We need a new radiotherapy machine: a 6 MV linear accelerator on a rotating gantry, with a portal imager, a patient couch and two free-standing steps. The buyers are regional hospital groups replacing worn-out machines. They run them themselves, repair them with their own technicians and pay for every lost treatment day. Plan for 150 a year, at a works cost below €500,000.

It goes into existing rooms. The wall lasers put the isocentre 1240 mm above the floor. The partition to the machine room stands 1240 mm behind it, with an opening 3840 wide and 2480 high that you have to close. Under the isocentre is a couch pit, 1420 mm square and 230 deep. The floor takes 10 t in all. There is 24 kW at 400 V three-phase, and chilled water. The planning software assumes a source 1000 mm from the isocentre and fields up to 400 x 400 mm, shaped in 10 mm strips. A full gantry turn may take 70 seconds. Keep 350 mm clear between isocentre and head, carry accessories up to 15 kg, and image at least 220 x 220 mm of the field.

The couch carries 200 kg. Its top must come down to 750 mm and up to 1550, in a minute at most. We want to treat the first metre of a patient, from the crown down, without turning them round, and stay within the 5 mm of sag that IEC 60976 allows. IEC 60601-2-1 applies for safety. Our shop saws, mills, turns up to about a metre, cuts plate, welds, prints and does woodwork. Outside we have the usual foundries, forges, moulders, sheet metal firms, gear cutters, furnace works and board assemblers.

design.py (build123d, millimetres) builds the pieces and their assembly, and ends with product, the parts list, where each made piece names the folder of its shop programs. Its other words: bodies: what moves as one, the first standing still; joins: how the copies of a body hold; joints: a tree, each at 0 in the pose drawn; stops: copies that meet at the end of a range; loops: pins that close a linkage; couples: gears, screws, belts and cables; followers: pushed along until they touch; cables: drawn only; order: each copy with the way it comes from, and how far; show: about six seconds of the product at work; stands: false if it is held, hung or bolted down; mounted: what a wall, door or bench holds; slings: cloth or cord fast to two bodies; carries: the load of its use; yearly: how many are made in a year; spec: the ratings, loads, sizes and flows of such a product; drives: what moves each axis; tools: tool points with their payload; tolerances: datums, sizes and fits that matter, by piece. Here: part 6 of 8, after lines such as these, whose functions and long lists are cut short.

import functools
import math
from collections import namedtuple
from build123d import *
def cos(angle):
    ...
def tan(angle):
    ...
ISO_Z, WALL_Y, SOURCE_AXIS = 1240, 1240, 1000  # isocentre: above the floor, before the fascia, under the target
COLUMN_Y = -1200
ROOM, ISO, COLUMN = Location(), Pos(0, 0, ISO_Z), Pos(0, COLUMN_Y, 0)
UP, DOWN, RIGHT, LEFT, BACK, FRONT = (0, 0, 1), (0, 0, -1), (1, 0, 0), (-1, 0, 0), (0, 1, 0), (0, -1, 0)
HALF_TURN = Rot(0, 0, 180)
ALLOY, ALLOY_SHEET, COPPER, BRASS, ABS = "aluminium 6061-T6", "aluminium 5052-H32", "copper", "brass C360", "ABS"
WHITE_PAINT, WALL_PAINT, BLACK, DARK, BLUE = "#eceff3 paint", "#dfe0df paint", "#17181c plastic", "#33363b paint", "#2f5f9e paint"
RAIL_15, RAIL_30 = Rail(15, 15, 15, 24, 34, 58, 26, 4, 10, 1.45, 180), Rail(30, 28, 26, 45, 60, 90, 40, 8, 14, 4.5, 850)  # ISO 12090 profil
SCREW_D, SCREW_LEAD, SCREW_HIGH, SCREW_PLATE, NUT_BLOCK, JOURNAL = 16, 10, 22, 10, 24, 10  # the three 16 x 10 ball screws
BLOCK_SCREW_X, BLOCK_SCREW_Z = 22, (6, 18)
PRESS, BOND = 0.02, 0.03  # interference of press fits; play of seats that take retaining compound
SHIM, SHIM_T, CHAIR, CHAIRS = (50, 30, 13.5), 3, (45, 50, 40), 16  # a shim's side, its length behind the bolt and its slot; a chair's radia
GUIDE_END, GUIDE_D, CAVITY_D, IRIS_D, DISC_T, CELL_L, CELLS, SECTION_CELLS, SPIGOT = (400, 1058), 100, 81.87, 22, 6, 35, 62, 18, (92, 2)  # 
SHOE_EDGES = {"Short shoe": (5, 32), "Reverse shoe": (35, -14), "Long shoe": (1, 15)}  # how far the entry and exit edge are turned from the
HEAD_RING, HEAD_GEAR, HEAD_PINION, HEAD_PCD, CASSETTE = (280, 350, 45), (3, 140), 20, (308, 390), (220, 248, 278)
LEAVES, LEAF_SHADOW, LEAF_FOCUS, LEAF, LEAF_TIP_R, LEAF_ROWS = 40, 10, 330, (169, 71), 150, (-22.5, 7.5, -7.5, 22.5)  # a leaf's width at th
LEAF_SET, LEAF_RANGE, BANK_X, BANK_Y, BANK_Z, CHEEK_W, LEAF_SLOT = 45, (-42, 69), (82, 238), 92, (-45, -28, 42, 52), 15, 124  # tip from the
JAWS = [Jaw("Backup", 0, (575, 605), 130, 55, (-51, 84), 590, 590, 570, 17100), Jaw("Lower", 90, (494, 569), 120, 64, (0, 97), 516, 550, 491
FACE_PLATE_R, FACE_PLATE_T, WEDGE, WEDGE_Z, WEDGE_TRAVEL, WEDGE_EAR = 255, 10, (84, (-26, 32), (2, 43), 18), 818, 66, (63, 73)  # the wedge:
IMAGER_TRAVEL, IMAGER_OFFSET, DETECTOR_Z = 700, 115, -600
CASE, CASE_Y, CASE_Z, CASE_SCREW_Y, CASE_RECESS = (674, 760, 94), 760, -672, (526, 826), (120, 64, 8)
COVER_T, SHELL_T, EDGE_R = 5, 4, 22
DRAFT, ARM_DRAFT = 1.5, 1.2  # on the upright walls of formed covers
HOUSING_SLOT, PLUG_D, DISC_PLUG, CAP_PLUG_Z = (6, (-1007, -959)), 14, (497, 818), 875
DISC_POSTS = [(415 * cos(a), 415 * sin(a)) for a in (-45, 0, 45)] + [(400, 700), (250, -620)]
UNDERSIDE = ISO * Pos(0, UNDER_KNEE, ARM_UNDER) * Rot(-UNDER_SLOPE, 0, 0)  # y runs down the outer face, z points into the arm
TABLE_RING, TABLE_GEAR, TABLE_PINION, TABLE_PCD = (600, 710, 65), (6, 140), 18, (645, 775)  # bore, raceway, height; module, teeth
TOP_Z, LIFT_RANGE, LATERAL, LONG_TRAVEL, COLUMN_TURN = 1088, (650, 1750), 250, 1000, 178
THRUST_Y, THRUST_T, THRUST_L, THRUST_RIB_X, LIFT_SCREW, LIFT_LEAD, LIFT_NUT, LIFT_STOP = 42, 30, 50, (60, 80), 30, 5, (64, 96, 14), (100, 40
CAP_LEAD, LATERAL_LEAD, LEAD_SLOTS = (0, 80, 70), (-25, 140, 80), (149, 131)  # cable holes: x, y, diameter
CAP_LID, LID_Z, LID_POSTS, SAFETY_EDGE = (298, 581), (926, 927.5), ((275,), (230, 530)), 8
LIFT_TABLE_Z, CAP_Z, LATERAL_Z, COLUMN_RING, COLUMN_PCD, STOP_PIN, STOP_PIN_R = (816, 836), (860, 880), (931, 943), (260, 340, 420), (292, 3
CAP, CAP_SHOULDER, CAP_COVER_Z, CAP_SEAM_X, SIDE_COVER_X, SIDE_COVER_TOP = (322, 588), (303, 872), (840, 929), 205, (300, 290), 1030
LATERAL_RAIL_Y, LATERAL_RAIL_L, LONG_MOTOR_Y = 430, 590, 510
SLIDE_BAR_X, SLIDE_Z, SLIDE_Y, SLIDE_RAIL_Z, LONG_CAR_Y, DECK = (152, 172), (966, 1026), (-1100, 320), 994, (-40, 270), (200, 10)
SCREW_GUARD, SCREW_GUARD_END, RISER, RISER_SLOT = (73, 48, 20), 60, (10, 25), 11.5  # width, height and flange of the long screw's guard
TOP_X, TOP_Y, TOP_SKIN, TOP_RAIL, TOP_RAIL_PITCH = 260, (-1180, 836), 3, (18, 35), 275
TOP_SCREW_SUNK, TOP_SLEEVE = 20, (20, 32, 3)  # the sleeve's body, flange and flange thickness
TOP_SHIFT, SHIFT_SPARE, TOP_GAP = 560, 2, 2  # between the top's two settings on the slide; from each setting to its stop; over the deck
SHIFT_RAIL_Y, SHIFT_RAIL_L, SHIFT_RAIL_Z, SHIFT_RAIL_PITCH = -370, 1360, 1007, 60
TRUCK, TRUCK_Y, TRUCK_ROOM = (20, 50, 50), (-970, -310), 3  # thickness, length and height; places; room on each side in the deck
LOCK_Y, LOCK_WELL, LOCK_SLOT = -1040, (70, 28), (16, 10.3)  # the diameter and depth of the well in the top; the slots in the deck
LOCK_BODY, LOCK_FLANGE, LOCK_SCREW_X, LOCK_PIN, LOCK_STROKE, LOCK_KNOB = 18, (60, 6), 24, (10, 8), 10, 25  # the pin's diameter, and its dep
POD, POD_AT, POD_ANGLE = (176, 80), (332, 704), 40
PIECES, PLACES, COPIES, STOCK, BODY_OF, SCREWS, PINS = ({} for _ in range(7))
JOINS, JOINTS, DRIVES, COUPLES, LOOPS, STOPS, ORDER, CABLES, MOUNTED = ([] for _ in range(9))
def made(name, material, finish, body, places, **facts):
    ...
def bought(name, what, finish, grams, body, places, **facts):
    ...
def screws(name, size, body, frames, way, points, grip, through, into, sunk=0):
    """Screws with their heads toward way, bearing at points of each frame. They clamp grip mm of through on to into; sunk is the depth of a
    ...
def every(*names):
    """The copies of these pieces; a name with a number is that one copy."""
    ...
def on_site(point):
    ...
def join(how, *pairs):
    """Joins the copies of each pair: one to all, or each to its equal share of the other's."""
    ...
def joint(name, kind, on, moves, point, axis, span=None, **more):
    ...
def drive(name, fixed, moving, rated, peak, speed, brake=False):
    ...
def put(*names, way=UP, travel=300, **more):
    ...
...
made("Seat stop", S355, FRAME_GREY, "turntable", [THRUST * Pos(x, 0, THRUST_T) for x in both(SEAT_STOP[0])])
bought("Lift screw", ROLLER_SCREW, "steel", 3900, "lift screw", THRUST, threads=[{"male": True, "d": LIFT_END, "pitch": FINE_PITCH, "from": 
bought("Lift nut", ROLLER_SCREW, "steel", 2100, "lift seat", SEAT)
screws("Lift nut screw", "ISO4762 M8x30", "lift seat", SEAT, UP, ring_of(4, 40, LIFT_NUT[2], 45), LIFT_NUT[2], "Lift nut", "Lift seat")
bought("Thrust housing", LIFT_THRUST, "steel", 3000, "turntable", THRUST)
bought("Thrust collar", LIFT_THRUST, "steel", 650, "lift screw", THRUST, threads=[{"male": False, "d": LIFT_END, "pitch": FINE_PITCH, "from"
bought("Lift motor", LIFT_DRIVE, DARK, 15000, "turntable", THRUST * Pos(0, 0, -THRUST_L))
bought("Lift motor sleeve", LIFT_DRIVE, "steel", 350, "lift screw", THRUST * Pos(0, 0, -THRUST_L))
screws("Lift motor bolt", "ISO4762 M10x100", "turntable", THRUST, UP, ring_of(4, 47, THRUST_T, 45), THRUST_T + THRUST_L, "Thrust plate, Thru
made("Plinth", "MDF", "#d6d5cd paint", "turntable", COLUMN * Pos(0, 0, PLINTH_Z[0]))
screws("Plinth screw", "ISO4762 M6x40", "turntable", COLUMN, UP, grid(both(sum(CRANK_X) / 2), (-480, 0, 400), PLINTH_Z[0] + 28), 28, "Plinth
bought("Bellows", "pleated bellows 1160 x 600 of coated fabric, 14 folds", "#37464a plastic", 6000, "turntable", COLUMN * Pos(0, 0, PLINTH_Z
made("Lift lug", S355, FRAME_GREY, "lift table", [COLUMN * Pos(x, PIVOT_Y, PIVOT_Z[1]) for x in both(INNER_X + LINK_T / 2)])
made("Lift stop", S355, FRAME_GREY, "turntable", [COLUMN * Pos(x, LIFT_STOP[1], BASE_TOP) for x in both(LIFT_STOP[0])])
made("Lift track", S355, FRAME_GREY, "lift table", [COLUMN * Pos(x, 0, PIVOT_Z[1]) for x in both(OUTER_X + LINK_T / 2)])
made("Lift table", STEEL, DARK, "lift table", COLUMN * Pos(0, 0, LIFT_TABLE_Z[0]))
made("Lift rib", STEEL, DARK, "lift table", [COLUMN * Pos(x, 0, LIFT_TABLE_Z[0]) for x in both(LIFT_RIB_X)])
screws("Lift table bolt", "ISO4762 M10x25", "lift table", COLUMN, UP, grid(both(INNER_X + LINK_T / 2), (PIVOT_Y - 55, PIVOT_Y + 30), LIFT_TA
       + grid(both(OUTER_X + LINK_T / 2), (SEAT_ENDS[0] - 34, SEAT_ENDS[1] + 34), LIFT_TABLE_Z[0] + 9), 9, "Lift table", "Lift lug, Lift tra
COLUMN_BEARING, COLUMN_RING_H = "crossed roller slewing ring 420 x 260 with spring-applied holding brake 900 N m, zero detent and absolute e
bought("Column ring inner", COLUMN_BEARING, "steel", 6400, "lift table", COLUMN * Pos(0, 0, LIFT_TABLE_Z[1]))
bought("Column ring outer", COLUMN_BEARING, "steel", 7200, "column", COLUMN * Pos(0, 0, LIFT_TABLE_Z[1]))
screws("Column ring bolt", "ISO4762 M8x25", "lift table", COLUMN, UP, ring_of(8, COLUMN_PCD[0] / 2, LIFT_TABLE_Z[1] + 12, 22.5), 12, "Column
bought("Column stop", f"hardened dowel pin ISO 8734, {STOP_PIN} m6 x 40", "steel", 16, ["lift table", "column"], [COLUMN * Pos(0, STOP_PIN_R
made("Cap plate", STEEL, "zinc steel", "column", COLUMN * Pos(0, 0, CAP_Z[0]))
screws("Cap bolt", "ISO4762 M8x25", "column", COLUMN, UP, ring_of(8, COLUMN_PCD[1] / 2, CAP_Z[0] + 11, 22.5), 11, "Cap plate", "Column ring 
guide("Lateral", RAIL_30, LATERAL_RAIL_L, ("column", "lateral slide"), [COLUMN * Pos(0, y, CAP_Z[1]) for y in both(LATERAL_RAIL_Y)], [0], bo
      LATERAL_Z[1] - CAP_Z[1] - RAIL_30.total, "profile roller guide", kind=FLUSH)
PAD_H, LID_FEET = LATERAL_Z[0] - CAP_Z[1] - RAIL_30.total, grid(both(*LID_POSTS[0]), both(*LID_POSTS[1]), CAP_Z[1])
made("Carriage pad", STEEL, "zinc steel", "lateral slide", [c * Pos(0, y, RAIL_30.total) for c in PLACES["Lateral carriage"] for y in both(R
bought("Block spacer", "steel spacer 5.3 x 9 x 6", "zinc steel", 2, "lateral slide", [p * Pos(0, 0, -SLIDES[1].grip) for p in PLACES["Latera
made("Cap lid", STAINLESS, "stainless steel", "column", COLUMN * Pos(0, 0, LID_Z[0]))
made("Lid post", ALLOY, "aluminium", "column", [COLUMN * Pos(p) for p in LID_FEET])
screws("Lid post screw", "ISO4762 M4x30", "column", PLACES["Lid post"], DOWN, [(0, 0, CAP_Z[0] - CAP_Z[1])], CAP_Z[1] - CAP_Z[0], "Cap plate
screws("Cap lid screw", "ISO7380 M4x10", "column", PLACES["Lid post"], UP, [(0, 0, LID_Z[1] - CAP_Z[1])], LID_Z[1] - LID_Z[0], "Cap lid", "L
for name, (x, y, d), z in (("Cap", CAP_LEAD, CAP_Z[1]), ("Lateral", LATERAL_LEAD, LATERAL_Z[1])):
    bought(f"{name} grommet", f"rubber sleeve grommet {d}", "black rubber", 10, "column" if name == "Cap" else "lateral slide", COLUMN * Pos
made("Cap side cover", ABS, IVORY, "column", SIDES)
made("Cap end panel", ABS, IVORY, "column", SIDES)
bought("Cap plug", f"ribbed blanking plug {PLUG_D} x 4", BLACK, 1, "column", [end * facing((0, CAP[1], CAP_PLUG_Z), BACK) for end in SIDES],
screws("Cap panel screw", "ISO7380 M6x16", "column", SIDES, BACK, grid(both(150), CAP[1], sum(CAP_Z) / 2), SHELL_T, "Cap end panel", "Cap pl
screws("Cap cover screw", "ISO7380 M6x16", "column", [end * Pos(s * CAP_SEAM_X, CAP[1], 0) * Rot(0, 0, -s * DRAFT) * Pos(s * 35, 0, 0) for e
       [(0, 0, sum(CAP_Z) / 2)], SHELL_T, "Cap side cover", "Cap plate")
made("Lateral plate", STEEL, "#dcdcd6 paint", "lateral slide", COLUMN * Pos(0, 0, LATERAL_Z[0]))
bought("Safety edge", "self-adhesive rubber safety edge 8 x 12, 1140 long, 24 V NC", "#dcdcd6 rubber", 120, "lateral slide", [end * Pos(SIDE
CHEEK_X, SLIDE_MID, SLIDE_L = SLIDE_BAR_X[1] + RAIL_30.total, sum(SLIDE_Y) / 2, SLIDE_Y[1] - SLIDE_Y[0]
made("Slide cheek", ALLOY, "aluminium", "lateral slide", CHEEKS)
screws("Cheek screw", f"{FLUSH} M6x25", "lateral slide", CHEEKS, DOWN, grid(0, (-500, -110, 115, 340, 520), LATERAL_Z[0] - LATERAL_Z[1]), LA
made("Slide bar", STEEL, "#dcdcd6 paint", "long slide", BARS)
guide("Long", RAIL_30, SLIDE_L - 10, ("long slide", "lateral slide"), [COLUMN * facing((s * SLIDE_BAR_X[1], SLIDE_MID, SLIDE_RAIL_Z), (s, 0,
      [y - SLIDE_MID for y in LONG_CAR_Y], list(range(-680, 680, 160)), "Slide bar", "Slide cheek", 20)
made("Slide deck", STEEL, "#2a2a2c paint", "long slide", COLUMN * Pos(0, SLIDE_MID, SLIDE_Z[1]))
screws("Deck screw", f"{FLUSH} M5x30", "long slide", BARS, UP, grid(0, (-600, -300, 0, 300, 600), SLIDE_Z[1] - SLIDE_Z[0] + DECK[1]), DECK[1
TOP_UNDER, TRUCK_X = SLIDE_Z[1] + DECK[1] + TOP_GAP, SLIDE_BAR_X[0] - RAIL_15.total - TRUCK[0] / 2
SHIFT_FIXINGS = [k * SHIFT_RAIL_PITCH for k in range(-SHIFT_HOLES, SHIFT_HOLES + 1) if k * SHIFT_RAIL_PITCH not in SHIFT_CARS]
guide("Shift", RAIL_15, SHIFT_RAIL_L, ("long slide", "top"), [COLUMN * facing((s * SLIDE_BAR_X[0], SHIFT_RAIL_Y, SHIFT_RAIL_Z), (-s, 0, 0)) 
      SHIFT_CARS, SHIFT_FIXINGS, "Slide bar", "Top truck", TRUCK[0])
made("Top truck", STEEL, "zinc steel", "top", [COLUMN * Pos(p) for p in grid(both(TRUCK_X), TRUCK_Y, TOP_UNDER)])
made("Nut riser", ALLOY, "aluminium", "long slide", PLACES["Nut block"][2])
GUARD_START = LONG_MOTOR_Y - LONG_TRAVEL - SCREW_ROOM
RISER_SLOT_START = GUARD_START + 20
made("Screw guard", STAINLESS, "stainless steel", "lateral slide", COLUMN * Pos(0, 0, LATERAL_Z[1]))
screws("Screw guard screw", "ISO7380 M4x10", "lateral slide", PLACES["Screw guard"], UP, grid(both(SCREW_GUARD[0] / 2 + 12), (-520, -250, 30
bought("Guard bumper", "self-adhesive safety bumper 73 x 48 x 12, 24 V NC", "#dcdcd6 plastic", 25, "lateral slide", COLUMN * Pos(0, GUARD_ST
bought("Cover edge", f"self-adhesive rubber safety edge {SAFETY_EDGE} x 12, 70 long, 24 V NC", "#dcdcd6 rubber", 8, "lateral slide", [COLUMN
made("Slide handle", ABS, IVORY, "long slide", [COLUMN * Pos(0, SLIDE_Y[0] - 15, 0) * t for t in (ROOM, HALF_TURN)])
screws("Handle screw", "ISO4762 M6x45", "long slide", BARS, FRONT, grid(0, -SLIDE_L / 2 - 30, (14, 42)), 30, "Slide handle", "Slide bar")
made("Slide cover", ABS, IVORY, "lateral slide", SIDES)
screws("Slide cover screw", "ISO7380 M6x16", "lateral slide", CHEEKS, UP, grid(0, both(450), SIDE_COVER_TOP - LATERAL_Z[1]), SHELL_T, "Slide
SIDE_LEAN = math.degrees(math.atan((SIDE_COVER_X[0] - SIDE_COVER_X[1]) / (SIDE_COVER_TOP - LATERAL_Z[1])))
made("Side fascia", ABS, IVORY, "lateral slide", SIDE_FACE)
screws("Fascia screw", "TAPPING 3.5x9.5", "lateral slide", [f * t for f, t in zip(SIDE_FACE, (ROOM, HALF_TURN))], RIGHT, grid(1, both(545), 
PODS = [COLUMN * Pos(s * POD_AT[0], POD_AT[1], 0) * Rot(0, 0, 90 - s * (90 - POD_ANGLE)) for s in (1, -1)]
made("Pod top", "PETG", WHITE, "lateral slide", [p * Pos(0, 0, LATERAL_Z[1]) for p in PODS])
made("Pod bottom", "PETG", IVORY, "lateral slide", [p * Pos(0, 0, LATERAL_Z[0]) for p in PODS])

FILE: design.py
screws("Pod screw", "TAPPING 4.8x38", "lateral slide", PODS, DOWN, grid(36, both(20), LATERAL_Z[0] - 12), 24, "Pod bottom, Lateral plate", "Pod top", 14)
bought("Pod keypad", "motion keypad with thumbwheels, 24 V", DARK, 40, "lateral slide", [p * Pos(32, 0, LATERAL_Z[1] + 34) for p in PODS])
bought("Stop button", "latching emergency stop button 16 mm, 24 V 3 A, 2 NC", "#5a2a28 plastic", 25, "lateral slide", [p * Pos(-40, 0, LATERAL_Z[1] + 34) for p in PODS],
       threads=[{"male": True, "d": 16, "pitch": 1, "from": [0, 0, 0], "to": [0, 0, -13]}])
bought("Button ring", "knurled lock ring M16x1", "black plastic", 1, "lateral slide", [p * Pos(0, 0, -5) for p in PLACES["Stop button"]],
       threads=[{"male": False, "d": 16, "pitch": 1, "from": [0, 0, 0], "to": [0, 0, -5]}])


def make_column_ring_inner():
    return inner_ring("Column ring inner", *COLUMN_RING[:2], COLUMN_RING_H)


def make_column_ring_outer():
    return outer_ring("Column ring outer", Face(Wire.make_circle(COLUMN_RING[2] / 2)), COLUMN_RING[1], COLUMN_RING_H)


def make_column_stop():
    with BuildPart() as part:
        boss(STOP_PIN, 40)
        chamfer(part.edges().filter_by(GeomType.CIRCLE), 0.8)
    return part.part


def make_cap_plate():
    x, y = CAP_SHOULDER[0] + 2, CAP[1] - SHELL_T
    corner = y - (x - CAP_SEAM_X) * tan(DRAFT)
    with BuildPart() as part:
        with BuildSketch() as plan:
            half = [(CAP_SEAM_X, -y), (x, -corner), (x, corner), (CAP_SEAM_X, y)]
            outline(*half, *[(-u, -v) for u, v in half])
            fillet(corners(plan, *[(u, v) for u in both(x) for v in both(y)]), 30)
            eye(CAP_LEAD[2], CAP_LEAD[:2])
            eye(STOP_PIN - 1.5 * PRESS, (0, -STOP_PIN_R))
        extrude(amount=CAP_Z[1] - CAP_Z[0])
        screw_holes("Cap plate", part, ["Lateral rail screw"])
    return part.part


def make_carriage_pad():
    with BuildPart() as part:
        block(30, 7, (0, PAD_H))
        screw_holes("Carriage pad", part)
    return part.part


def make_block_spacer():
    return plain_ring(9, 5.3, PAD_H)


def make_cap_lid():
    """Its slots end under the lateral plate while that is centred."""
    spacer_x = PLACES["Block spacer"][0].position.X
    with BuildPart() as part:
        with BuildSketch():
            patch(*CAP_LID, 22)
            for y in (rail_y + v for rail_y in both(LATERAL_RAIL_Y) for v in both(RAIL_30.holes / 2)):
                window(LATERAL + 33, (y - 8, y + 8), 2)
            with Locations(*[(spacer_x, p.position.Y - COLUMN_Y) for p in PLACES["Block spacer"]]):
                SlotCenterToCenter(2 * LATERAL + 4, 11, mode=Mode.SUBTRACT)
            for y in LEAD_SLOTS:  # the leads pass at a slant
                window((-LATERAL - 30, LATERAL + 10), (y - 5.5, y + 5.5), 5)
        extrude(amount=LID_Z[1] - LID_Z[0])
        screw_holes("Cap lid", part)
    return part.part


def make_lid_post():
    with BuildPart() as part:
        boss(10, LID_Z[0] - CAP_Z[1])
        screw_holes("Lid post", part)
    return part.part


def make_cap_grommet():
    return grommet(CAP_LEAD[2], CAP_Z[1] - CAP_Z[0])


def make_lateral_grommet():
    return grommet(LATERAL_LEAD[2], LATERAL_Z[1] - LATERAL_Z[0])


def make_lateral_rail():
    return rail("Lateral rail", RAIL_30, LATERAL_RAIL_L)


def make_lateral_carriage():
    return carriage("Lateral carriage", RAIL_30)


def side_skin(points, bends, edge, neutral, inset):
    """A long side cover: its section, run on past the trimmed edges, with rounded ends that draw in from the neutral plane."""
    with BuildPart() as part:
        with BuildSketch(Plane.XZ) as section:
            outline(*points)
            for point, radius in bends:
                fillet(corners(section, point), radius)
            if inset:
                offset(amount=-inset)
        extrude(amount=CAP[1] - inset, both=True)
        draft(part.faces().filter_by(Axis.Y), neutral, DRAFT)
        ends = [f for f in part.faces() if abs(f.normal_at().Y) > 0.99]
        fillet([e for f in ends for e in f.edges() if neutral.z_dir.Z or e.bounding_box().max.X > CAP_SEAM_X], edge - inset)
    return part.part


@functools.cache
def cap_skin(inset):
    (x, low), (top_x, knee) = (CAP[0], CAP_COVER_Z[0] - 45), CAP_SHOULDER
    high = CAP_COVER_Z[1] + 45
    far = top_x - (x - top_x) * 45 / (CAP_COVER_Z[1] - knee)
    return side_skin([(170, low - 10), (x, low), (x, knee), (far, high), (170, high + 10)], [((x, knee), 30), ((x, low), 30), ((far, high), 30)], 24, side(CAP_SEAM_X), inset)


def make_cap_side_cover():
    with BuildPart() as part:
        add(cap_skin(0))
        add(cap_skin(SHELL_T), mode=Mode.SUBTRACT)
        block((CAP_SEAM_X + 1, 400), 700, CAP_COVER_Z, Mode.INTERSECT)
        screw_holes("Cap side cover", part)
    return part.part


def make_cap_end_panel():
    with BuildPart() as part:
        block(CAP_SEAM_X - 1, (CAP[1] - SHELL_T, CAP[1]), CAP_COVER_Z)
        bore(PLUG_D, SHELL_T, (0, CAP[1], CAP_PLUG_Z), way=FRONT)
        screw_holes("Cap end panel", part)
    return part.part


def make_cap_plug():
    return blanking_plug(SHELL_T)


def make_lateral_plate():
    with BuildPart() as part:
        with BuildSketch() as plan:
            patch(SIDE_COVER_X[0] - SAFETY_EDGE, CAP[1], 6)
            for s, pod in zip((1, -1), PODS):
                patch((s * 235, s * 285), (CAP[1] - 20, POD_AT[1] - 30))
                with Locations(COLUMN.inverse() * pod):
                    SlotOverall(*POD)
            eye(LATERAL_LEAD[2], LATERAL_LEAD[:2])
        extrude(amount=LATERAL_Z[1] - LATERAL_Z[0])
        screw_holes("Lateral plate", part, ["Screw guard screw"])
    return part.part


def make_safety_edge():
    with BuildPart() as part:
        block((0, SAFETY_EDGE), 570, (0, LATERAL_Z[1] - LATERAL_Z[0]))
        fillet(part.edges().filter_by(Axis.Y).group_by(Axis.X)[-1], 2)
    return part.part


def make_slide_cheek():
    with BuildPart() as part:
        block(10, 560, (0, SIDE_COVER_TOP - SHELL_T - LATERAL_Z[1]))
        screw_holes("Slide cheek", part)
    return part.part


def make_slide_bar():
    with BuildPart() as part:
        block((SLIDE_BAR_X[1] - SLIDE_BAR_X[0]) / 2, SLIDE_L / 2, (0, SLIDE_Z[1] - SLIDE_Z[0]))
        screw_holes("Slide bar", part, ["Long rail screw", "Shift rail screw"])
    return part.part


def make_long_rail():
    return rail("Long rail", RAIL_30, SLIDE_L - 10)


def make_long_carriage():
    return carriage("Long carriage", RAIL_30)


def make_slide_deck():
    """The trucks rise through its window and its two long slots, whose ends stop the top. The lock's pin drops into one of the two cross slots."""
    end, half = TRUCK[1] / 2 + SHIFT_SPARE, TRUCK[0] / 2 + TRUCK_ROOM
    rear, front = [(y - SLIDE_MID - end, y - SLIDE_MID + TOP_SHIFT + end) for y in TRUCK_Y]
    with BuildPart() as part:
        with BuildSketch():
            patch(DECK[0], SLIDE_L / 2, 10)
            window(TRUCK_X + half, front, TRUCK_ROOM)
            for x in both(TRUCK_X):
                window((x - half, x + half), rear, TRUCK_ROOM)
            with Locations(*[(0, LOCK_Y - SLIDE_MID + setting) for setting in (0, TOP_SHIFT)]):
                SlotOverall(*LOCK_SLOT, mode=Mode.SUBTRACT)
        extrude(amount=DECK[1])
        screw_holes("Slide deck", part)
    return part.part


def make_shift_rail():
    return rail("Shift rail", RAIL_15, SHIFT_RAIL_L)


def make_shift_carriage():
    return carriage("Shift carriage", RAIL_15)


def make_top_truck():
    thick, long, high = TRUCK
    with BuildPart() as part:
        block(thick / 2, long / 2, (-high, 0))
        screw_holes("Top truck", part)
    return part.part


def make_nut_riser():
    wide, long = RISER
    with BuildPart() as part:
        block([BLOCK_SCREW_X + v for v in both(wide / 2)], (RAIL_30.total - SCREW_HIGH, SLIDE_Z[1] - LATERAL_Z[1] - SCREW_HIGH), [NUT_BLOCK / 2 + v for v in both(long / 2)])
        screw_holes("Nut riser", part)
    return part.part


def make_screw_guard():
    """The riser runs in its slot, which lies beside the screw and is narrower than a finger."""
    with BuildPart() as part:
        extrude(face_on(SCREW_GUARD_END) * bent_hat(*SCREW_GUARD), amount=SCREW_GUARD_END - GUARD_START)
        block([BLOCK_SCREW_X + v for v in both(RISER_SLOT / 2)], (RISER_SLOT_START, SCREW_GUARD_END), (SCREW_GUARD[1] - 5, SCREW_GUARD[1]), Mode.SUBTRACT)
        screw_holes("Screw guard", part)
    return part.part


def make_guard_bumper():
    with BuildPart() as part:
        block(SCREW_GUARD[0] / 2, (-12, 0), (0, SCREW_GUARD[1]))
        fillet(part.edges().filter_by(Axis.X).group_by(Axis.Y)[0], 3)
    return part.part


def make_cover_edge():
    with BuildPart() as part:
        block(6, (-SAFETY_EDGE, 0), (3, 73))
        fillet(part.edges().filter_by(Axis.Z).group_by(Axis.Y)[0], 2)
    return part.part


def make_slide_handle():
    """Half of the arched grip at the foot of the slide."""
    low, high = SLIDE_Z
    with BuildPart() as part:
        with BuildSketch(face_on(15)) as grip:
            outline((0.5, low + 38), (85, low + 38), (125, low), (DECK[0], low), (DECK[0], high), (0.5, high))
            fillet(corners(grip, (85, low + 38), (125, low)), 30)
            fillet(corners(grip, (DECK[0], low)), 18)
        extrude(amount=30)
        screw_holes("Slide handle", part)
    return part.part


@functools.cache
def slide_cover_skin(inset):
    (x, top_x), low = SIDE_COVER_X, LATERAL_Z[1] - 40
    foot = (x + 40 * tan(SIDE_LEAN), low)
    return side_skin([(135, low), foot, (top_x, SIDE_COVER_TOP), (150, SIDE_COVER_TOP)], [((top_x, SIDE_COVER_TOP), 16), (foot, 16), ((150, SIDE_COVER_TOP), 16), ((135, low), 16)], 13, level(LATERAL_Z[1]), inset)


def make_slide_cover():
    with BuildPart() as part:
        add(slide_cover_skin(0))
        add(slide_cover_skin(SHELL_T), mode=Mode.SUBTRACT)
        block((CAP_SEAM_X + 1, 400), 700, (LATERAL_Z[1] + 0.3, 1100), Mode.INTERSECT)
        screw_holes("Slide cover", part)
    return part.part


def make_side_fascia():
    with BuildPart() as part:
        with BuildSketch(side(-1)):
            outline((-570, 18), (10, 18), (48, 1), (113, 1), (113, 30), (570, 30), (570, 72), (-570, 72))
        extrude(amount=2)
        screw_holes("Side fascia", part)
    return part.part


def pod_half(name, high, way):
    with BuildPart() as part:
        with BuildSketch():
            SlotOverall(*POD)
        extrude(amount=way * high)
        fillet(part.faces().sort_by(Axis.Z)[-1 if way > 0 else 0].edges(), 14)
        if way > 0:
            bore(16.5, high, (-40, 0, 0))
            bore(25, high - 5, (-40, 0, 0))  # room for the stop button's lock ring
            bore(8, high, (10, 0, 0))
            block((-POD[0] / 2, 14), 4, (0, 13), Mode.SUBTRACT)  # way for the lead
        screw_holes(name, part)
    return part.part


def make_pod_top():
    return pod_half("Pod top", 34, 1)


def make_pod_bottom():
    return pod_half("Pod bottom", 26, -1)


def make_pod_keypad():
    with BuildPart() as part:
        block(34, 22, (0, 2))
        boss(14, 6, *grid((-20, 0, 20), both(10), 0))
    return part.part


def make_button_ring():
    with BuildPart() as part:
        boss(21, 5, way=DOWN)
        bore(16, 5, way=DOWN)
    return part.part


def make_stop_button():
    with BuildPart() as part:
        lathe((0, -30), (7.2, -30), (7.2, -13), (8, -12), (8, 0), (12, 0), (12, 3), (6, 3), (6, 6), (15, 6), (13, 12), (0, 13))
    return part.part


TOP_MID, TOP_L, TOP_BODY_X = sum(TOP_Y) / 2, TOP_Y[1] - TOP_Y[0], TOP_X - TOP_RAIL[0]
TOP, TOP_CORE_T, CORE_R = COLUMN * Pos(0, TOP_MID, TOP_UNDER), TOP_Z - TOP_UNDER - 2 * TOP_SKIN, 30
CORES = {"Top core": (135, 190, (-390, 115)), "Head core": (217, 305, (650,))}  # half width, half length and middles of the bays; at the head end, where the beam passes, the foam runs out to the rails' screws
made("Top underskin", "phenolic laminate", BLACK, "top", TOP)
made("Top frame", "plywood", "#17181c paint", "top", TOP * Pos(0, 0, TOP_SKIN))
for core, (*_, bays) in CORES.items():
    made(core, "foam", "#d9d4c0 plastic", "top", [TOP * Pos(0, y, TOP_SKIN) for y in bays])
made("Top skin", "phenolic laminate", BLACK, "top", TOP * Pos(0, 0, TOP_SKIN + TOP_CORE_T))
TOP_RAILS = [TOP * t * Pos(TOP_BODY_X, 0, TOP_SKIN + TOP_CORE_T - TOP_RAIL[1]) for t in (ROOM, HALF_TURN)]
made("Top rail", ALLOY, "#1d1e22 paint", "top", TOP_RAILS)
screws("Top rail screw", "TAPPING 4.8x38", "top", TOP_RAILS, RIGHT, grid(TOP_RAIL[0], [(k - 3) * TOP_RAIL_PITCH for k in range(7)], 12), TOP_RAIL[0], "Top rail", "Top frame")
# The screws clamp bonded sleeves to the trucks, metal on metal. A sleeve's flange holds the frame down under a patient on the overhang.
TOP_SLEEVES = PLACES["Top truck"]
made("Top sleeve", "stainless steel 303", "stainless steel", "top", TOP_SLEEVES)
screws("Top screw", "ISO4762 M8x45", "top", TOP_SLEEVES, UP, [(0, 0, TOP_Z - TOP_UNDER - TOP_SCREW_SUNK)], TOP_Z - TOP_UNDER - TOP_SCREW_SUNK, "Top skin, Top sleeve", "Top truck", TOP_SCREW_SUNK)
made("Top latch", ALLOY, "#1d1e22 paint", "top", [TOP * Pos(s * (TOP_BODY_X + 3), TOP_L / 2 - 60, 0) for s in (1, -1)])
screws("Latch screw", "TAPPING 3.5x19", "top", [p * t for p, t in zip(PLACES["Top latch"], (ROOM, HALF_TURN))], RIGHT, [(3, 0, 7.5)], 6, "Top latch", "Top frame")
# The lock's knob lies in a well at the foot end, under the top's face
LOCK_Z, TOP_LOCK = TOP_Z - LOCK_WELL[1], f"flanged spring index plunger with knob, hardened pin {LOCK_PIN[0]}, stroke {LOCK_STROKE}"
LOCK, LOCK_COLLAR = COLUMN * Pos(0, LOCK_Y, LOCK_Z), (13, -16, 2)  # the pin's collar: diameter, underside and thickness
bought("Top lock", TOP_LOCK, "blackened steel", 70, "top", LOCK)
bought("Top lock pin", TOP_LOCK, "blackened steel", 40, "lock pin", LOCK)
screws("Lock screw", "TAPPING 3.5x19", "top", LOCK, UP, grid(both(LOCK_SCREW_X), 0, LOCK_FLANGE[1]), LOCK_FLANGE[1], "Top lock", "Top frame")


def top_layer(name, half_wide, thick, hollow=False):
    with BuildPart() as part:
        with BuildSketch():
            patch(half_wide, TOP_L / 2, 8)
            for half, long, y in [(half, long, y) for half, long, bays in CORES.values() for y in bays] * hollow:
                window(half, (y - long, y + long), CORE_R)
        extrude(amount=thick)
        body, flange, flange_t = TOP_SLEEVE
        with Locations(*[(TOP.inverse() * sleeve).position for sleeve in TOP_SLEEVES]):
            if name != "Top skin":
                bore(body + 0.2, thick)
            if hollow:
                bore(flange + 0.4, flange_t, (0, 0, thick - flange_t))
        with Locations((0, LOCK_Y - TOP_MID, thick)):
            bore(LOCK_BODY + 0.2, thick, way=DOWN)
            if name != "Top underskin":
                bore(LOCK_WELL[0], LOCK_WELL[1] - TOP_SKIN, way=DOWN)
        screw_holes(name, part)
    return part.part


def make_top_sleeve():
    (body, flange, flange_t), high = TOP_SLEEVE, TOP_SKIN + TOP_CORE_T
    with BuildPart() as part:
        lathe((0, 0), (body / 2 - 0.5, 0), (body / 2, 0.5), (body / 2, high - flange_t), (flange / 2, high - flange_t), (flange / 2, high), (0, high))
        screw_holes("Top sleeve", part)
    return part.part


def make_top_underskin():
    return top_layer("Top underskin", TOP_BODY_X, TOP_SKIN)


def make_top_frame():
    return top_layer("Top frame", TOP_BODY_X, TOP_CORE_T, True)


def make_top_skin():
    return top_layer("Top skin", TOP_X, TOP_SKIN)


def foam_core(name):
    with BuildPart() as part:
        with BuildSketch():
            patch(CORES[name][0] - 0.5, CORES[name][1] - 0.5, CORE_R)
        extrude(amount=TOP_CORE_T)
    return part.part


def make_top_core():
    return foam_core("Top core")


def make_head_core():
    return foam_core("Head core")


def make_top_rail():
    with BuildPart() as part:
        block((0, TOP_RAIL[0]), TOP_L / 2 - 4, (0, TOP_RAIL[1]))
        screw_holes("Top rail", part)
    return part.part


def make_top_latch():
    """The lever that frees a head extension; none is fitted, so it is screwed on fast"""
    with BuildPart() as part:
        with BuildSketch(side(-3)) as lever:
            outline((-12, 12), (22, 12), (2, -26), (-16, -26))
            fillet(lever.vertices().group_by(Axis.Y)[0], 5)
        extrude(amount=6)
        screw_holes("Top latch", part)
    return part.part


def make_top_lock():
    """Its flange stands on z = 0. The pin's collar runs in the spring's chamber."""
    (long, thick), (collar, low, collar_t) = LOCK_FLANGE, LOCK_COLLAR
    with BuildPart() as part:
        with BuildSketch():
            SlotOverall(long, LOCK_BODY)
        extrude(amount=thick)
        boss(LOCK_BODY, LOCK_Z - TOP_UNDER, way=DOWN)
        chamfer(part.edges().sort_by(Axis.Z)[0], 0.5)
        bore(LOCK_PIN[0] + 0.06, LOCK_Z - TOP_UNDER + thick, (0, 0, thick), way=DOWN)
        bore(collar + 0.06, collar_t + LOCK_STROKE, (0, 0, low))
        screw_holes("Top lock", part)
    return part.part


def make_top_lock_pin():
    (collar, low, collar_t), r, knob = LOCK_COLLAR, LOCK_PIN[0] / 2, LOCK_KNOB / 2
    tip, neck, crown = TOP_UNDER - TOP_GAP - LOCK_PIN[1] - LOCK_Z, LOCK_FLANGE[1] + 1, LOCK_WELL[1] - 2
    with BuildPart() as part:
        lathe((0, tip), (r - 1, tip), (r, tip + 1), (r, low), (collar / 2, low), (collar / 2, low + collar_t), (r, low + collar_t), (r, neck),
              (r + 2, neck), (r + 2, crown - 11), (knob, crown - 6), (knob, crown - 1), (knob - 1, crown), (0, crown))
    return part.part


MOUNTED += every("Floor surround")
join("weld", ("Pit plate", "Pit leg"), ("Pit leg", "Floor surround"), ("Couch base", "Lift stop"), ("Table hub", "Table crank"), ("Table knee", "Table crank"), ("Couch base", "Table crank"),
     ("Couch base", "Pivot lug"), ("Couch base", "Thrust plate"), ("Couch base", "Thrust rib"), ("Thrust plate", "Thrust rib"), ("Thrust plate", "Seat stop"), ("Inner tie", "Inner link"), ("Outer tie", "Outer link"),
     ("Lift table", "Lift rib"))
join("glue", ("Table pinion", "Table motor shaft"))  # retaining compound; the key carries the torque
join("press", ("Lift screw", "Lift motor sleeve"), ("Column stop-1", "Lift table"), ("Column stop-2", "Cap plate"))
HOLDERS = {"turntable": every("Pivot lug"), "lift table": every("Lift lug"), **{name: every("Inner link", "Outer link")[2 * k:2 * k + 2] for k, name in enumerate(INNER + OUTER)}}
join("press", *[(f"Pivot bush-{2 * k + s + 1}", HOLDERS[PIVOTS[k][2]][s]) for k in range(7) for s in (0, 1)])
join("glue", ("Seat pin", "Lift seat"), *[(axle, c) for axle, k in zip(every("Pivot axle", "Roller axle"), (*THROUGH, 7)) for c in HOLDERS[PIVOTS[k][1]]])  # retaining compound
join("glue", ("Bellows", "Plinth"), ("Bellows", "Lift table"))  # hook-and-loop tape: the bellows drops to bare the lift
join("glue", ("Cap grommet", "Cap plate"), ("Lateral grommet", "Lateral plate"), ("Safety edge", "Lateral plate"), ("Guard bumper", "End plate-3"), ("Cover edge", "Slide cover"), ("Pod keypad", "Pod top"),
     ("Top sleeve", "Top frame"), ("Top frame", "Top underskin"), ("Top frame", "Top skin"), *[(skin, core) for skin in ("Top underskin", "Top skin") for core in CORES])
join("glue", ("Slide deck", "Slide bar"))  # structural two-part epoxy on bare faces, so that the deck is the bars' upper flange
join("press", ("Cap plug", "Cap end panel"))
SLINGS = [["Bellows-1", "turntable", "lift table"]]


# ---------------------------------------------------------------- joints, drives and couplings

# The steps stand free on the floor and are drawn away by hand before the couch turns
for body, way in zip(STEP_BODIES, (RIGHT, LEFT)):
    joint(body, "slide", "ground", body, Vector(way) * 800 + Vector(0, -1370, 0), way, (0, 1700), loose=True)

# Gantry: 2.4 N m x 150 x 0.45 x 18.2 = 2950 N m, held to 3500 by the amplifier; 3000 rpm gives 1.1 turns a minute. The drum's weight keeps it on its four wheels.
joint("gantry", "hinge", "ground", "gantry", spot(ISO, 0, DRUM_MID, 0), BACK, both(-182.5))
joint("gantry pulley", "hinge", "ground", "gantry pulley", GANTRY_MOTOR.position, BACK)
COUPLES.append({"follows": "gantry pulley", "drive": "gantry", "between": ["Gantry pulley-1", "Drum band-1"], "belt": "Gantry belt-1"})
drive("gantry", "Gantry motor-1", "Gantry motor shaft-1", 2900, 3500, 6, True)
for k, (name, axle) in enumerate(zip(WHEELS, AXLES)):
    joint(name, "hinge", "ground", name, axle.position, BACK)
    COUPLES.append({"follows": name, "drive": "gantry", "between": [f"Wheel-{k + 1}", f"Drum rim-{k // 2 + 1}"], "friction": True})

joint("carousel", "hinge", "gantry", "carousel", CAROUSEL.position, UP)
drive("carousel", "Carousel motor-1", "Carousel shaft-1", 4, 8, 30)
joint("plunger nose", "slide", "gantry", "plunger nose", INDEX.position, UP, (0, NOSE_OUT))

STOPS += [{"joint": "plunger nose", "at": end, "between": ["Plunger nose-1", other]} for end, other in ((0, "Carousel-1"), (NOSE_OUT, "Index plunger-1"))]
# Collimator: 0.095 N m x 400 x 0.55 x 7 = 146 N m, and 165 at the 2 A limit of its bridge
joint("collimator", "hinge", "gantry", "collimator", HEAD_HANG.position, UP, both(-182.5))
joint("head pinion", "hinge", "gantry", "head pinion", HEAD_MOTOR.position, UP)
COUPLES.append({"follows": "head pinion", "drive": "collimator", "ratio": -HEAD_GEAR[1] / HEAD_PINION, "between": ["Head pinion-1", "Head ring outer-1"]})
drive("collimator", "Head motor-1", "Head motor shaft-1", 140, 165, 6, True)

# Leaves: 0.5 W x 0.18 at 7 mm/s = 12 N against 6.5 N of weight. Jaws: 20 W x 0.24 at 7 mm/s = 680 N against 410 N.
for k, (body, place) in enumerate(zip(LEAF_BODIES, LEAF_AT)):
    motor, nut, span = f"Leaf motor-{k + 1}", f"Leaf nut-{k + 1}", [x - LEAF_SET for x in LEAF_RANGE]
    joint(body, "slide", "collimator", body, place.position, turned(place, RIGHT), span)
    drive(body, motor, nut, 12, 25, 7)
    STOPS += [{"joint": body, "at": end, "between": [nut, motor]} for end in span]
for k, (body, motor) in enumerate(zip(sum(JAW_BODIES, []), every("Backup motor", "Lower motor"))):
    j, frame, nut = JAWS[k // 2], JAW_FRAMES[k // 2][k % 2], f"Jaw nut-{k + 1}"
    joint(body, "slide", "collimator", body, spot(frame, j.set, 0, j.rod_z), turned(frame, RIGHT), [x - j.set for x in j.span])
    drive(body, motor, nut, 650, 1000, 7)
    STOPS += [{"joint": body, "at": x - j.set, "between": [nut, motor]} for x in j.span]

joint("wedge", "slide", "collimator", "wedge", PLACES["Wedge"][0].position, FRONT, (0, WEDGE_TRAVEL))
drive("wedge", "Wedge slide-1", "Wedge carriage-1", 60, 100, 30)
STOPS += [{"joint": "wedge", "at": end, "between": ["Wedge carriage-1", "Wedge slide-1"]} for end in (0, WEDGE_TRAVEL)]

slide_drive(0, "imager reach", FRONT, (0, IMAGER_TRAVEL))
joint("imager offset", "slide", "imager arm", "imager panel", spot(ISO, 0, CASE_Y, TRAY_Z), RIGHT, both(-IMAGER_OFFSET), holds_by=["Offset rail-1", "Offset carriage-1"])
STOPS += [{"joint": "imager offset", "at": end, "between": ["Offset rail-1", "Offset carriage-1"]} for end in both(IMAGER_OFFSET)]

# Turntable: 0.64 N m x 380 x 0.35 x 140 / 18 = 660 N m, 1 turn a minute
joint("turntable", "hinge", "ground", "turntable", (0, 0, RING_Z), UP, both(-95))
joint("table pinion", "hinge", "ground", "table pinion", TABLE_MOTOR.position, UP)
COUPLES.append({"follows": "table pinion", "drive": "turntable", "ratio": -TABLE_GEAR[1] / TABLE_PINION, "between": ["Table pinion-1", "Table ring outer-1"]})
drive("turntable", "Table motor-1", "Table motor shaft-1", 600, 1200, 6, True)

# Lift: 3.5 N m x 50 x 0.8 on a 5 mm lead, at 0.85, pulls the seat with 150 kN. That lifts 9 kN at the lowest height.
# The seat runs at 5 mm a second, the top at 26 as drawn. The rating is that of the lowest height.
joint("lift", "slide", "turntable", "lift table", spot(COLUMN, 0, 0, LIFT_TABLE_Z[0]), UP, LIFT_SPAN)
joint("lift seat", "slide", "turntable", "lift seat", PIVOT_AT[1], BACK, [y - SEAT_Y for y in SEAT_ENDS])
joint("lift screw", "hinge", "turntable", "lift screw", THRUST.position, BACK)
for name, on, k in (("lower inner", "turntable", 0), ("lower outer", "lower inner", 2), ("upper outer", "lower inner", 3), ("upper inner", "lower outer", 4)):
    joint(name, "hinge", on, name, PIVOT_AT[k], RIGHT)
LOOPS += [{"between": list(PIVOTS[k][1:]), "at": on_site(PIVOT_AT[k]), "axis": RIGHT} for k in (1, 5, 6)]
LOOPS.append({"between": ["lift table", "upper inner"], "at": on_site(PIVOT_AT[7]), "axis": RIGHT, "type": "slot", "along": BACK})
COUPLES.append({"follows": "lift screw", "drive": "lift seat", "ratio": -360 / LIFT_LEAD, "between": ["Lift screw-1", "Lift nut-1"], "unit": True})
STOPS += [{"joint": "lift", "at": end, "between": pair} for end, pair in zip(LIFT_SPAN, (["Lift table-1", "Lift stop-1"], ["Lift seat-1", "Seat stop-1"]))]
drive("lift", "Lift motor-1", "Lift motor sleeve-1", 9000, 10800, 26, True)

joint("column", "hinge", "lift table", "column", spot(COLUMN, 0, 0, CAP_Z[0]), UP, both(-COLUMN_TURN), holds_by=["Column ring inner-1", "Column ring outer-1"])
STOPS += [{"joint": "column", "at": end, "between": every("Column stop")} for end in both(COLUMN_TURN)]
slide_drive(1, "lateral", RIGHT, both(-LATERAL))
slide_drive(2, "longitudinal", BACK, (0, LONG_TRAVEL))
SHIFT_SPAN = (-SHIFT_SPARE, TOP_SHIFT + SHIFT_SPARE)
joint("top shift", "slide", "long slide", "top", spot(COLUMN, 0, TRUCK_Y[1], SHIFT_RAIL_Z), BACK, SHIFT_SPAN, after={"top lock": LOCK_STROKE}, holds_by=["Top lock pin-1", "Slide deck-1"])
joint("top lock", "slide", "top", "lock pin", LOCK.position, UP, (0, LOCK_STROKE))
STOPS += [{"joint": "top shift", "at": end, "between": ["Top truck-1", "Slide deck-1"]} for end in SHIFT_SPAN]
STOPS += [{"joint": "top lock", "at": end, "between": ["Top lock pin-1", "Top lock-1"]} for end in (0, LOCK_STROKE)]

# ---------------------------------------------------------------- order of assembly

ORDER += put("Levelling pad") + group("base", put("Base plate") + put("Base beam", "Jack block") + put("Wheel cheek", "Roller block", "Brake seat")) + put("Guide roller", travel=50)
ORDER += put("Levelling nut") + fasten("Levelling screw") + put("Rim brake") + fasten("Rim brake bolt")
for k, axle in enumerate(AXLES):
    steps = put(f"Wheel-{k + 1}")
    for n in (2 * k + 1, 2 * k + 2):
        steps += put(f"Wheel bearing outer-{n}", f"Wheel bearing inner-{n}", way=turned(SEATS[n - 1], UP), travel=40)
    ORDER += group(WHEELS[k], steps)
ORDER += put("Wheel spacer") + put_each("Wheel axle", travel=150) + put_each("Axle cap", way=DOWN, travel=20) + fasten("Axle screw")
ORDER += group("drive stand", put("Drive foot") + put("Drive bracket")) + put("Foot washer", travel=20) + fasten("Foot bolt") + put("Jack nut") + fasten("Jack screw")
ORDER += put("Gantry motor", "Gantry motor shaft", way=FRONT, travel=100) + fasten("Gantry motor bolt") + put("Gantry pulley", way=BACK, travel=70)
ORDER += put("Angle unit") + fasten("Angle unit screw")
steps = put("Drum front-1") + put("Drum front-2", way=BACK) + put(*every("Rim chair")[:CHAIRS], way=BACK) + put("Drum web", way=BACK, travel=900) + put("Drum shelf", "Imager shelf", "Drum saddle", way=BACK, travel=900)
steps += put("Belt ring", way=BACK) + put("Drum back-1", way=BACK) + put("Drum back-2", way=BACK) + put("Source gusset", "Weight bar", way=BACK, travel=600) + put_each("Rim chair", way=RIGHT, travel=100)[CHAIRS:]
steps += put_each("Shim", way=RIGHT, travel=100)[2 * CHAIRS:] + put_each("Drum band", way=BACK, travel=1000) + fasten("Band screw", singly=True) + put("Drum rim-1", way=FRONT) + put("Drum rim-2", way=BACK, travel=700)
steps += put(*every("Shim")[:CHAIRS], way=FRONT, travel=100) + put(*every("Shim")[CHAIRS:2 * CHAIRS], way=BACK, travel=100)
steps += fasten_round("Rim bolt", slice(None), lambda at: [(0, math.copysign(80, DRUM_MID - at.Y), 0), Vector(at.X, 0, at.Z - ISO_Z).normalized() * 400])
ORDER += group("drum", steps, travel=2000) + put("Gantry belt", in_place="wound")
steps = put("Imager beam") + put_guide("Imager") + fasten("Imager rail screw") + group("imager drive", slide_drive_steps(0)) + fasten("Imager block screw")
ORDER += group("imager beam", steps, BACK, 2000) + fasten("Imager carriage screw", "Imager foot screw")
ORDER += put("Servo amplifier-4", path=[[0, 0, 680], [0, 700, 0]]) + fasten("Servo amplifier screw", only=slice(6, 8), singly=True, room=700) + put("Weight stud", way=BACK, travel=40)
ORDER += [step for copy in every("Counterweight") for step in put(copy, way=BACK, travel=900)] + put("Weight washer", way=BACK, travel=40) + put("Weight nut", way=BACK, travel=40)

ALONG, ABOVE = turned(GUIDE, UP), turned(GUIDE, FRONT)
steps = put("Arm flange") + put("Arm side", way=FRONT) + put("Head plate", "Indicator bar", way=DOWN) + put("Arm saddle", way=ABOVE, travel=400)
steps = group("arm frame", steps) + put("Distance indicator", travel=500) + fasten("Indicator screw") + put("Steering coil-1", way=ABOVE) + fasten("Steering screw", only=slice(4), singly=True)
ORDER += group("arm", steps + put("Focus coil-1", way=ALONG, travel=500) + fasten("Focus screw", only=slice(4), singly=True), FRONT, 600) + fasten("Arm bolt")
ORDER += put("Steering coil-2", way=ABOVE, travel=700) + fasten("Steering screw", only=slice(4, 8), singly=True, room=120)
ORDER += put("Focus coil-2", path=[tidy(ABOVE * 270), [0, 0, 600]]) + fasten("Focus screw", only=slice(4, 8), singly=True, room=100)
steps = put("Coil plate") + put("Focus coil-3", way=ALONG) + fasten("Focus screw", only=slice(8, 12)) + put("Coil post", way=-ALONG) + fasten("Coil plate bolt")
ORDER += group("buncher coil", steps, path=[tidy(ALONG * 300), [0, 700, 0]]) + fasten("Coil post bolt", singly=True, room=100)
steps, stacked = [], {copy: put(copy, way=ALONG, travel=10) for copy in GUIDE_STACK}
for flange, k in zip(every("Guide flange"), FLANGE_CELLS):
    stacked[GUIDE_STACK[k]] += put(flange, way=ALONG, travel=40)
for copy in every("Small nipple")[1:3] + every("Gun nipple", "Feed window"):
    name, _, n = copy.rpartition("-")
    stacked["Input coupler-1"] += put(copy, way=turned(PLACES[name][int(n) - 1], UP), travel=20)
for k in range(0, len(GUIDE_STACK), SECTION_CELLS):
    steps += group(f"guide section {k // SECTION_CELLS + 1}", [step for copy in GUIDE_STACK[k:k + SECTION_CELLS] for step in stacked[copy]], ALONG, 10)
ELBOW_STEPS, FERRULE_STEPS = put_each("Pipe elbow", travel=10), put_each("Hose ferrule", travel=120)
ORDER += group("guide", steps + put("Guide pipe", way=-ALONG, travel=2400) + ELBOW_STEPS[:4], ALONG, 2500) + FERRULE_STEPS[:4]
for copy, place, clear in zip(every("Guide steady"), STEADIES, [ALONG * 300] * 2 + [ABOVE * 240] * 2):
    ORDER += put(copy, path=[tidy(turned(place, RIGHT) * (115 if clear.Z < 0 else 105)), tidy(clear), [0, 0, 700]])
for name in ("Steady screw", "Guide flange screw"):
    ORDER += fasten_round(name, slice(4), lambda at: [(math.copysign(115, at.X), 0, 0), ALONG * 300, (0, 0, 700)])
ORDER += fasten("Steady screw", only=slice(4, 8), singly=True, room=150) + put("Coupler seal", way=-ALONG, travel=20)
steps = put("Output coupler") + put("Small nipple-1", way=ABOVE, travel=20) + put("Small nipple-4", way=-ALONG, travel=20) + put("Water load", way=RIGHT, travel=20)
ORDER += group("output end", steps, path=[tidy(ALONG * -6), tidy(ABOVE * 400)]) + fasten("Coupler screw")
ORDER += put_each("Small gasket", travel=20) + put("Gun gasket", way=ALONG, travel=20) + put("Electron gun", way=ALONG, travel=20) + fasten("Gun screw") + put("Gun coil", way=ALONG, travel=200) + fasten("Gun coil screw")


def fasten_port(n):
    """The screws of a small flange come in from the side, under the body of its unit."""
    face, copies = SMALL_FACES[n - 1], every("Port screw")[6 * n - 6:6 * n]
    return [step for k, copy in enumerate(copies) for step in put(copy, path=[tidy(turned(face, UP) * 17), tidy(turned(face, RIGHT) * math.copysign(80, cos(60 * k)))])]


ORDER += put("Ion pump", way=ABOVE, travel=200) + put("Roughing valve", way=LEFT, travel=100) + fasten_port(1) + fasten_port(2) + fasten_port(3)
ORDER += group("source shelf", put("Source shelf") + put("Cable lug-1"), BACK, 900) + fasten("Source shelf bolt", singly=True)
ORDER += put("Magnetron") + fasten("Magnetron bolt") + put("Isolator") + fasten("Isolator screw", singly=True) + put("Feed guide") + fasten_feed("Feed front screw") + fasten_feed("Feed rear screw")
ORDER += put("Cover switch") + fasten("Cover switch screw") + put("Stem cover") + fasten("Stem cover screw") + put("Stem grommet", travel=20)
steps = put("Head motor", "Head motor shaft") + put("Head motor plate", way=DOWN, travel=90) + fasten("Head motor screw") + put("Head pinion", way=DOWN, travel=50)
ORDER += put_board(3) + group("head drive", steps, travel=400) + fasten("Head drive screw") + put("Ion chamber", way=DOWN) + fasten("Chamber screw") + put("Head grommet", travel=40)
tube = put("Target holder") + put("Target pipe", way=RIGHT, travel=180) + put("Target", travel=20) + put("Flight tube", travel=20) + put("Flight bellows", way=ALONG, travel=20)
tube = group("brazed tube", tube) + ELBOW_STEPS[4:] + FERRULE_STEPS[4:]
steps = put("Cone bridge") + put("Carousel motor", "Carousel shaft", travel=70) + fasten("Carousel screw") + put("Index plunger", "Plunger nose", travel=40) + put("Primary cone", travel=100) + fasten("Cone screw")
steps += group("carousel", put("Carousel") + put("Beam filter"), DOWN, 30) + group("flight tube", tube, travel=160) + fasten("Target screw")
for k, way in enumerate((RIGHT, LEFT)):
    poles, coils, inward = every("Magnet pole")[3 * k:3 * k + 3], every("Bend coil")[3 * k:3 * k + 3], -Vector(way)
    magnet = put(f"Magnet yoke-{k + 1}") + put(*poles, way=inward) + put(*coils, way=inward) + put(*[f"{name}-{k + 1}" for name in SHOE_EDGES], way=inward)
    steps += group(f"yoke {k + 1}", magnet + fasten("Pole bolt", only=slice(6 * k, 6 * k + 6)), way, 150)
ORDER += group("bend magnets", steps + fasten("Bridge bolt"), path=[tidy(ALONG * -3), [0, 0, 400]]) + fasten("Yoke toe bolt", "Yoke bolt") + put("Yoke pin", travel=40) + fasten_port(4) + put("Top shield") + fasten("Top shield bolt")
ORDER += put_each("Side shield", way=RIGHT) + put("Front shield", way=FRONT) + fasten("Side shield bolt", "Front shield bolt")
ORDER += put("Head ring inner", "Head ring outer", way=DOWN) + fasten("Head ring bolt") + put("Cassette inner", "Cassette outer", way=DOWN) + fasten("Cassette screw")

steps = put("Head top plate") + put("Ring pin", travel=20) + put("Pillar top pin", way=DOWN, travel=20) + put("Head pillar", "Leaf driver", way=DOWN) + fasten("Pillar top bolt", "Leaf driver screw")
steps += put("Wedge slide", "Wedge carriage", way=DOWN) + fasten("Wedge slide screw") + put("Wedge", travel=30) + fasten("Wedge screw")
ORDER += group("collimator top", steps, DOWN) + fasten("Head top bolt", "Cassette drive screw")
LEAF_DECK_STEPS = put("Leaf deck") + put("Bank pin", "Pillar foot pin", travel=20) + put("Leaf guide") + put("Bank cheek") + put("Leaf keeper") + fasten("Bank bolt")
for k, bank in enumerate(BANKS):
    out, ours = turned(bank, RIGHT), slice(LEAVES * k, LEAVES * k + LEAVES)
    LEAF_DECK_STEPS += [step for row in range(4) for step in put(*LEAF_COPIES[ours][row::4], way=out, travel=220)] + put(f"Leaf motor plate-{k + 1}", way=out, travel=20) + fasten("Leaf plate screw", only=slice(4 * k, 4 * k + 4))
    LEAF_DECK_STEPS += [step for pair in zip(every("Leaf motor")[ours], every("Leaf nut")[ours]) for step in put(*pair, way=out, travel=130)] + put(f"Leaf harness-{k + 1}", way=out, travel=20)
for k, (j, frames) in enumerate(zip(JAWS, JAW_FRAMES)):
    steps = put(*every("Jaw rod")[2 * k:2 * k + 2])
    for n, frame in enumerate(frames):
        out, m = turned(frame, RIGHT), 2 * k + n
        steps += group(JAW_BODIES[k][n], put(JAW_COPIES[m]) + put(f"Jaw bush-{2 * m + 1}", way=out, travel=110) + put(f"Jaw bush-{2 * m + 2}", way=turned(frame, FRONT), travel=40), out, 200)
        steps += put(BLOCK_COPIES[m], way=out, travel=30) + put(f"{j.name} motor-{n + 1}", f"Jaw nut-{m + 1}", way=out, travel=180)
    LEAF_DECK_STEPS += group(f"{j.name} jaws", steps, DOWN, 150) + fasten(f"{j.name} block screw")
LEAF_DECK_STEPS += put("Field mirror", "Leaf camera") + fasten("Mirror screw", "Camera screw") + put_board(1) + put_board(2)

IMAGER_PANEL_STEPS = put("Beam grommet", travel=20) + put("Imager saddle", travel=40) + fasten("Saddle screw") + put_guide("Offset", travel=40) + fasten("Offset rail screw") + put("Imager tray", travel=40)
IMAGER_PANEL_STEPS += fasten("Offset carriage screw") + put("Detector", "Case mount", travel=80) + fasten("Detector screw", "Mount screw") + put("Imager case", travel=120) + fasten("Case screw")
IMAGER_PANEL_STEPS += put("Imager arm cover", way=FRONT, travel=900) + fasten("Imager cover screw") + put("Ribbed plate", way=FRONT, travel=20)

ORDER += put("Disc post", way=FRONT, travel=40) + fasten("Post screw", only=slice(2 * len(DISC_POSTS)), singly=True, room=90)
ORDER += put("Disc half-1", path=[[0, -30, 0], [1100, 0, 0]]) + put("Disc half-2", path=[[0, -30, 0], [-1100, 0, 0]]) + fasten("Disc screw")
ORDER += put("Housing post", way=FRONT, travel=200) + fasten("Post screw", only=slice(2 * len(DISC_POSTS), None), singly=True, room=300)

for name, way in (("Modulator", RIGHT), ("High tension supply", LEFT), ("Pulse transformer", RIGHT), ("Card rack", LEFT), ("Inclinometer", LEFT), ("Junction box", UP), ("Water manifold", UP)):
    ORDER += put(name, way=way, travel=600) + fasten(f"{name} screw", singly=True, room=30)
steps = group("service frame", put("Service plate") + put("Supply panel", "Cable mast") + put("Cable lug-2"))
steps += put("Mains unit", "Contactor", "Control supply", "Power amplifier", *every("Servo amplifier")[:3], way=FRONT) + put_board(4)
steps += fasten("Mains unit screw", "Contactor screw", "Control supply screw", "Power amplifier screw") + fasten("Servo amplifier screw", only=slice(6))
steps += put("Beam contactor", "Safety relay", "Lowering battery", way=BACK) + fasten("Beam contactor screw", "Safety relay screw", "Lowering battery screw")
steps += put("Drive supply", way=FRONT) + put("Water tank", "Water pump", "Heat exchanger") + fasten("Drive supply screw", "Water tank screw", "Water pump screw", "Heat exchanger screw")
ORDER += group("services", steps + put_earth(1) + put("Cabinet", travel=1150) + fasten("Cabinet screw"), BACK) + put("Loop grip", way=BACK, travel=30) + put_earth(2) + put_earth(4)

ORDER += group("bottom rail", put("Fascia rail-1") + put("Panel cleat"), RIGHT, 4000) + put("Fascia post") + put("Fascia rail-2") + put("Quarter panel-1", way=RIGHT, travel=1400) + put("Quarter panel-2", way=LEFT, travel=1400)
ORDER += put("Quarter panel-3", "Quarter panel-4", travel=1300) + fasten("Panel screw", only=slice(-4), singly=True) + put_earth(3)
ORDER += fasten_round("Panel screw", slice(-4, None), lambda at: [(0, 47, 0), (math.copysign(2200, at.X), 0, 0)])
ORDER += put("Imager pad") + put("Centre dish", way=FRONT) + put("Angle ring", way=FRONT) + put("Scale lamp", way=FRONT)
ORDER += group("leaf deck", LEAF_DECK_STEPS, DOWN, 400) + fasten("Pillar foot bolt", room=130) + put("Face plate", way=DOWN) + fasten("Face screw")
ORDER += put("Arm lower cover", way=DOWN, travel=560) + put("Indicator plate", way=turned(UNDERSIDE, DOWN), travel=50) + fasten("Indicator plate screw")
ORDER += group("collar", put("Collar floor") + put("Collar front", "Collar rear") + put("Head skirt", way=DOWN), DOWN, 400) + fasten("Collar screw")
ORDER += group("bowl", put("Head bowl") + put("Collimator scale") + put_each("Accessory latch", way=RIGHT, travel=30), DOWN) + put("Accessory ring", way=DOWN) + fasten("Accessory screw")
ORDER += put("Guard post", way=DOWN, travel=20) + put("Touch guard", way=DOWN) + fasten("Guard screw") + put("Arm top cover", travel=600) + fasten("Lid screw", "Slope screw")
ORDER += put("Root trim-1", way=RIGHT, travel=600) + put("Root trim-2", way=LEFT, travel=600) + put("Disc plug", way=FRONT, travel=20)
ORDER += IMAGER_PANEL_STEPS + put("Imager housing right", "Imager housing left", way=FRONT, travel=800) + fasten("Housing screw")

ORDER += group("pit frame", put("Pit plate") + put("Pit leg") + [step for copy in every("Floor surround") for step in put(copy)]) + put("Table ring inner", "Table ring outer") + fasten("Table ring bolt", singly=True, room=60) + put("Table motor post")
ORDER += group("table drive", put("Table motor", "Table motor shaft") + put("Table motor plate", way=DOWN, travel=90) + fasten("Table motor screw") + put("Table pinion", way=DOWN, travel=70))
ORDER += fasten("Table post bolt")
ORDER += group("table arm", put("Table hub") + put("Table crank") + put("Couch base") + put("Table knee") + put("Pivot lug", "Thrust plate", "Lift stop") + put("Thrust rib") + put("Seat stop", way=FRONT)) + fasten("Table hub bolt")
ORDER += put("Floor disc") + fasten("Floor screw")
ORDER += put_guide("Seat", LEFT, 420) + fasten("Seat rail screw") + put("Lift seat") + fasten("Seat carriage screw") + put_earth(5)
ORDER += put("Lift screw", "Lift nut", way=FRONT, travel=700) + fasten("Lift nut screw")
ORDER += put("Thrust housing", "Thrust collar", path=[[0, 86, 0], [0, 0, 200]]) + put("Lift motor", "Lift motor sleeve", path=[[0, 36, 0], [0, 0, 200]]) + fasten("Lift motor bolt")
ORDER += put("Pivot bush-1", way=LEFT, travel=40) + put("Pivot bush-2", way=RIGHT, travel=40)
for name, kind, n in (("lower inner", "Inner", 1), ("lower outer", "Outer", 1), ("upper inner", "Inner", 2), ("upper outer", "Outer", 2)):
    steps = put(f"{kind} tie-{n}") + [step for k in (2 * n - 1, 2 * n) for step in put(f"{kind} link-{k}", way=turned(FRAMES[name], RIGHT if k % 2 else LEFT), travel=50)]
    for s, way in enumerate((LEFT, RIGHT)):
        steps += put(*[f"Pivot bush-{2 * k + s + 1}" for k in range(7) if PIVOTS[k][2] == name], way=way, travel=40) if kind == "Outer" else []
    ORDER += group(name, steps, travel=800)
ORDER += put("Lift lug") + put("Pivot axle", "Roller axle", way=RIGHT, travel=500) + put_each("Seat pin", travel=160) + put("Pivot cap", travel=70) + fasten("Pivot screw")
ORDER += put("Lift track") + put_each("Track roller", travel=70)
ORDER += put("Plinth", travel=800) + fasten("Plinth screw") + put("Bellows", travel=800) + group("ribbed table", put("Lift table") + put("Lift rib", way=DOWN)) + fasten("Lift table bolt")
ORDER += put("Column ring inner", "Column ring outer", "Column stop-1") + fasten("Column ring bolt")
steps = put("Cap plate") + put("Cap grommet") + put("Column stop-2", way=DOWN, travel=40) + put_guide("Lateral") + fasten("Lateral rail screw") + group("lateral drive", slide_drive_steps(1)) + fasten("Lateral foot screw")
ORDER += group("cap", steps + put("Lid post") + fasten("Lid post screw")) + fasten("Cap bolt") + put("Carriage pad", "Block spacer") + put("Cap lid") + fasten("Cap lid screw")
ORDER += put_each("Cap side cover", way=RIGHT, travel=150) + put_each("Cap end panel", way=BACK, travel=50) + fasten("Cap cover screw", "Cap panel screw") + put_each("Cap plug", travel=20)
steps = put("Lateral plate") + put_each("Safety edge", way=RIGHT, travel=20) + put("Slide cheek", "Lateral grommet") + fasten("Cheek screw") + group("long drive", slide_drive_steps(2)) + fasten("Long foot screw")
for k in (1, 2):
    steps += group(f"pod {k}", put(f"Pod top-{k}") + put(f"Pod keypad-{k}", f"Stop button-{k}") + put(f"Button ring-{k}", way=DOWN, travel=40))
steps += put("Pod bottom", way=DOWN) + fasten("Pod screw")
ORDER += group("lateral slide", steps) + fasten("Lateral carriage screw", "Lateral block screw") + put("Screw guard") + fasten("Screw guard screw") + put("Guard bumper", way=FRONT, travel=60) + put("Nut riser")
steps = put("Slide deck")
for k, inward in enumerate((LEFT, RIGHT)):
    bar = put(f"Slide bar-{k + 1}") + put_guide("Shift")[k:k + 1] + fasten("Shift rail screw", only=slice(k * len(SHIFT_FIXINGS), (k + 1) * len(SHIFT_FIXINGS)))
    bar += put(*every("Top truck")[2 * k:2 * k + 2], way=inward, travel=40) + fasten("Shift carriage screw", only=slice(8 * k, 8 * k + 8))
    steps += group(f"slide bar {k + 1}", bar, DOWN)
ORDER += group("long slide", steps + fasten("Deck screw") + put_guide("Long") + fasten("Long rail screw") + put("Slide handle", way=FRONT) + fasten("Handle screw"))
ORDER += fasten("Long carriage screw", "Long block screw") + put("Slide cover") + fasten("Slide cover screw") + put("Cover edge", way=FRONT, travel=20) + put("Side fascia-1", way=RIGHT) + put("Side fascia-2", way=LEFT) + fasten("Fascia screw")
steps = put("Top underskin") + put("Top frame") + put("Top sleeve", travel=60) + put(*CORES) + put("Top skin") + put_each("Top rail", way=RIGHT, travel=50) + put("Top latch", way=DOWN, travel=50) + fasten("Top rail screw", "Latch screw")
ORDER += group("couch top", steps) + fasten("Top screw") + put("Top lock", "Top lock pin", travel=80) + fasten("Lock screw", room=LOCK_WELL[1])
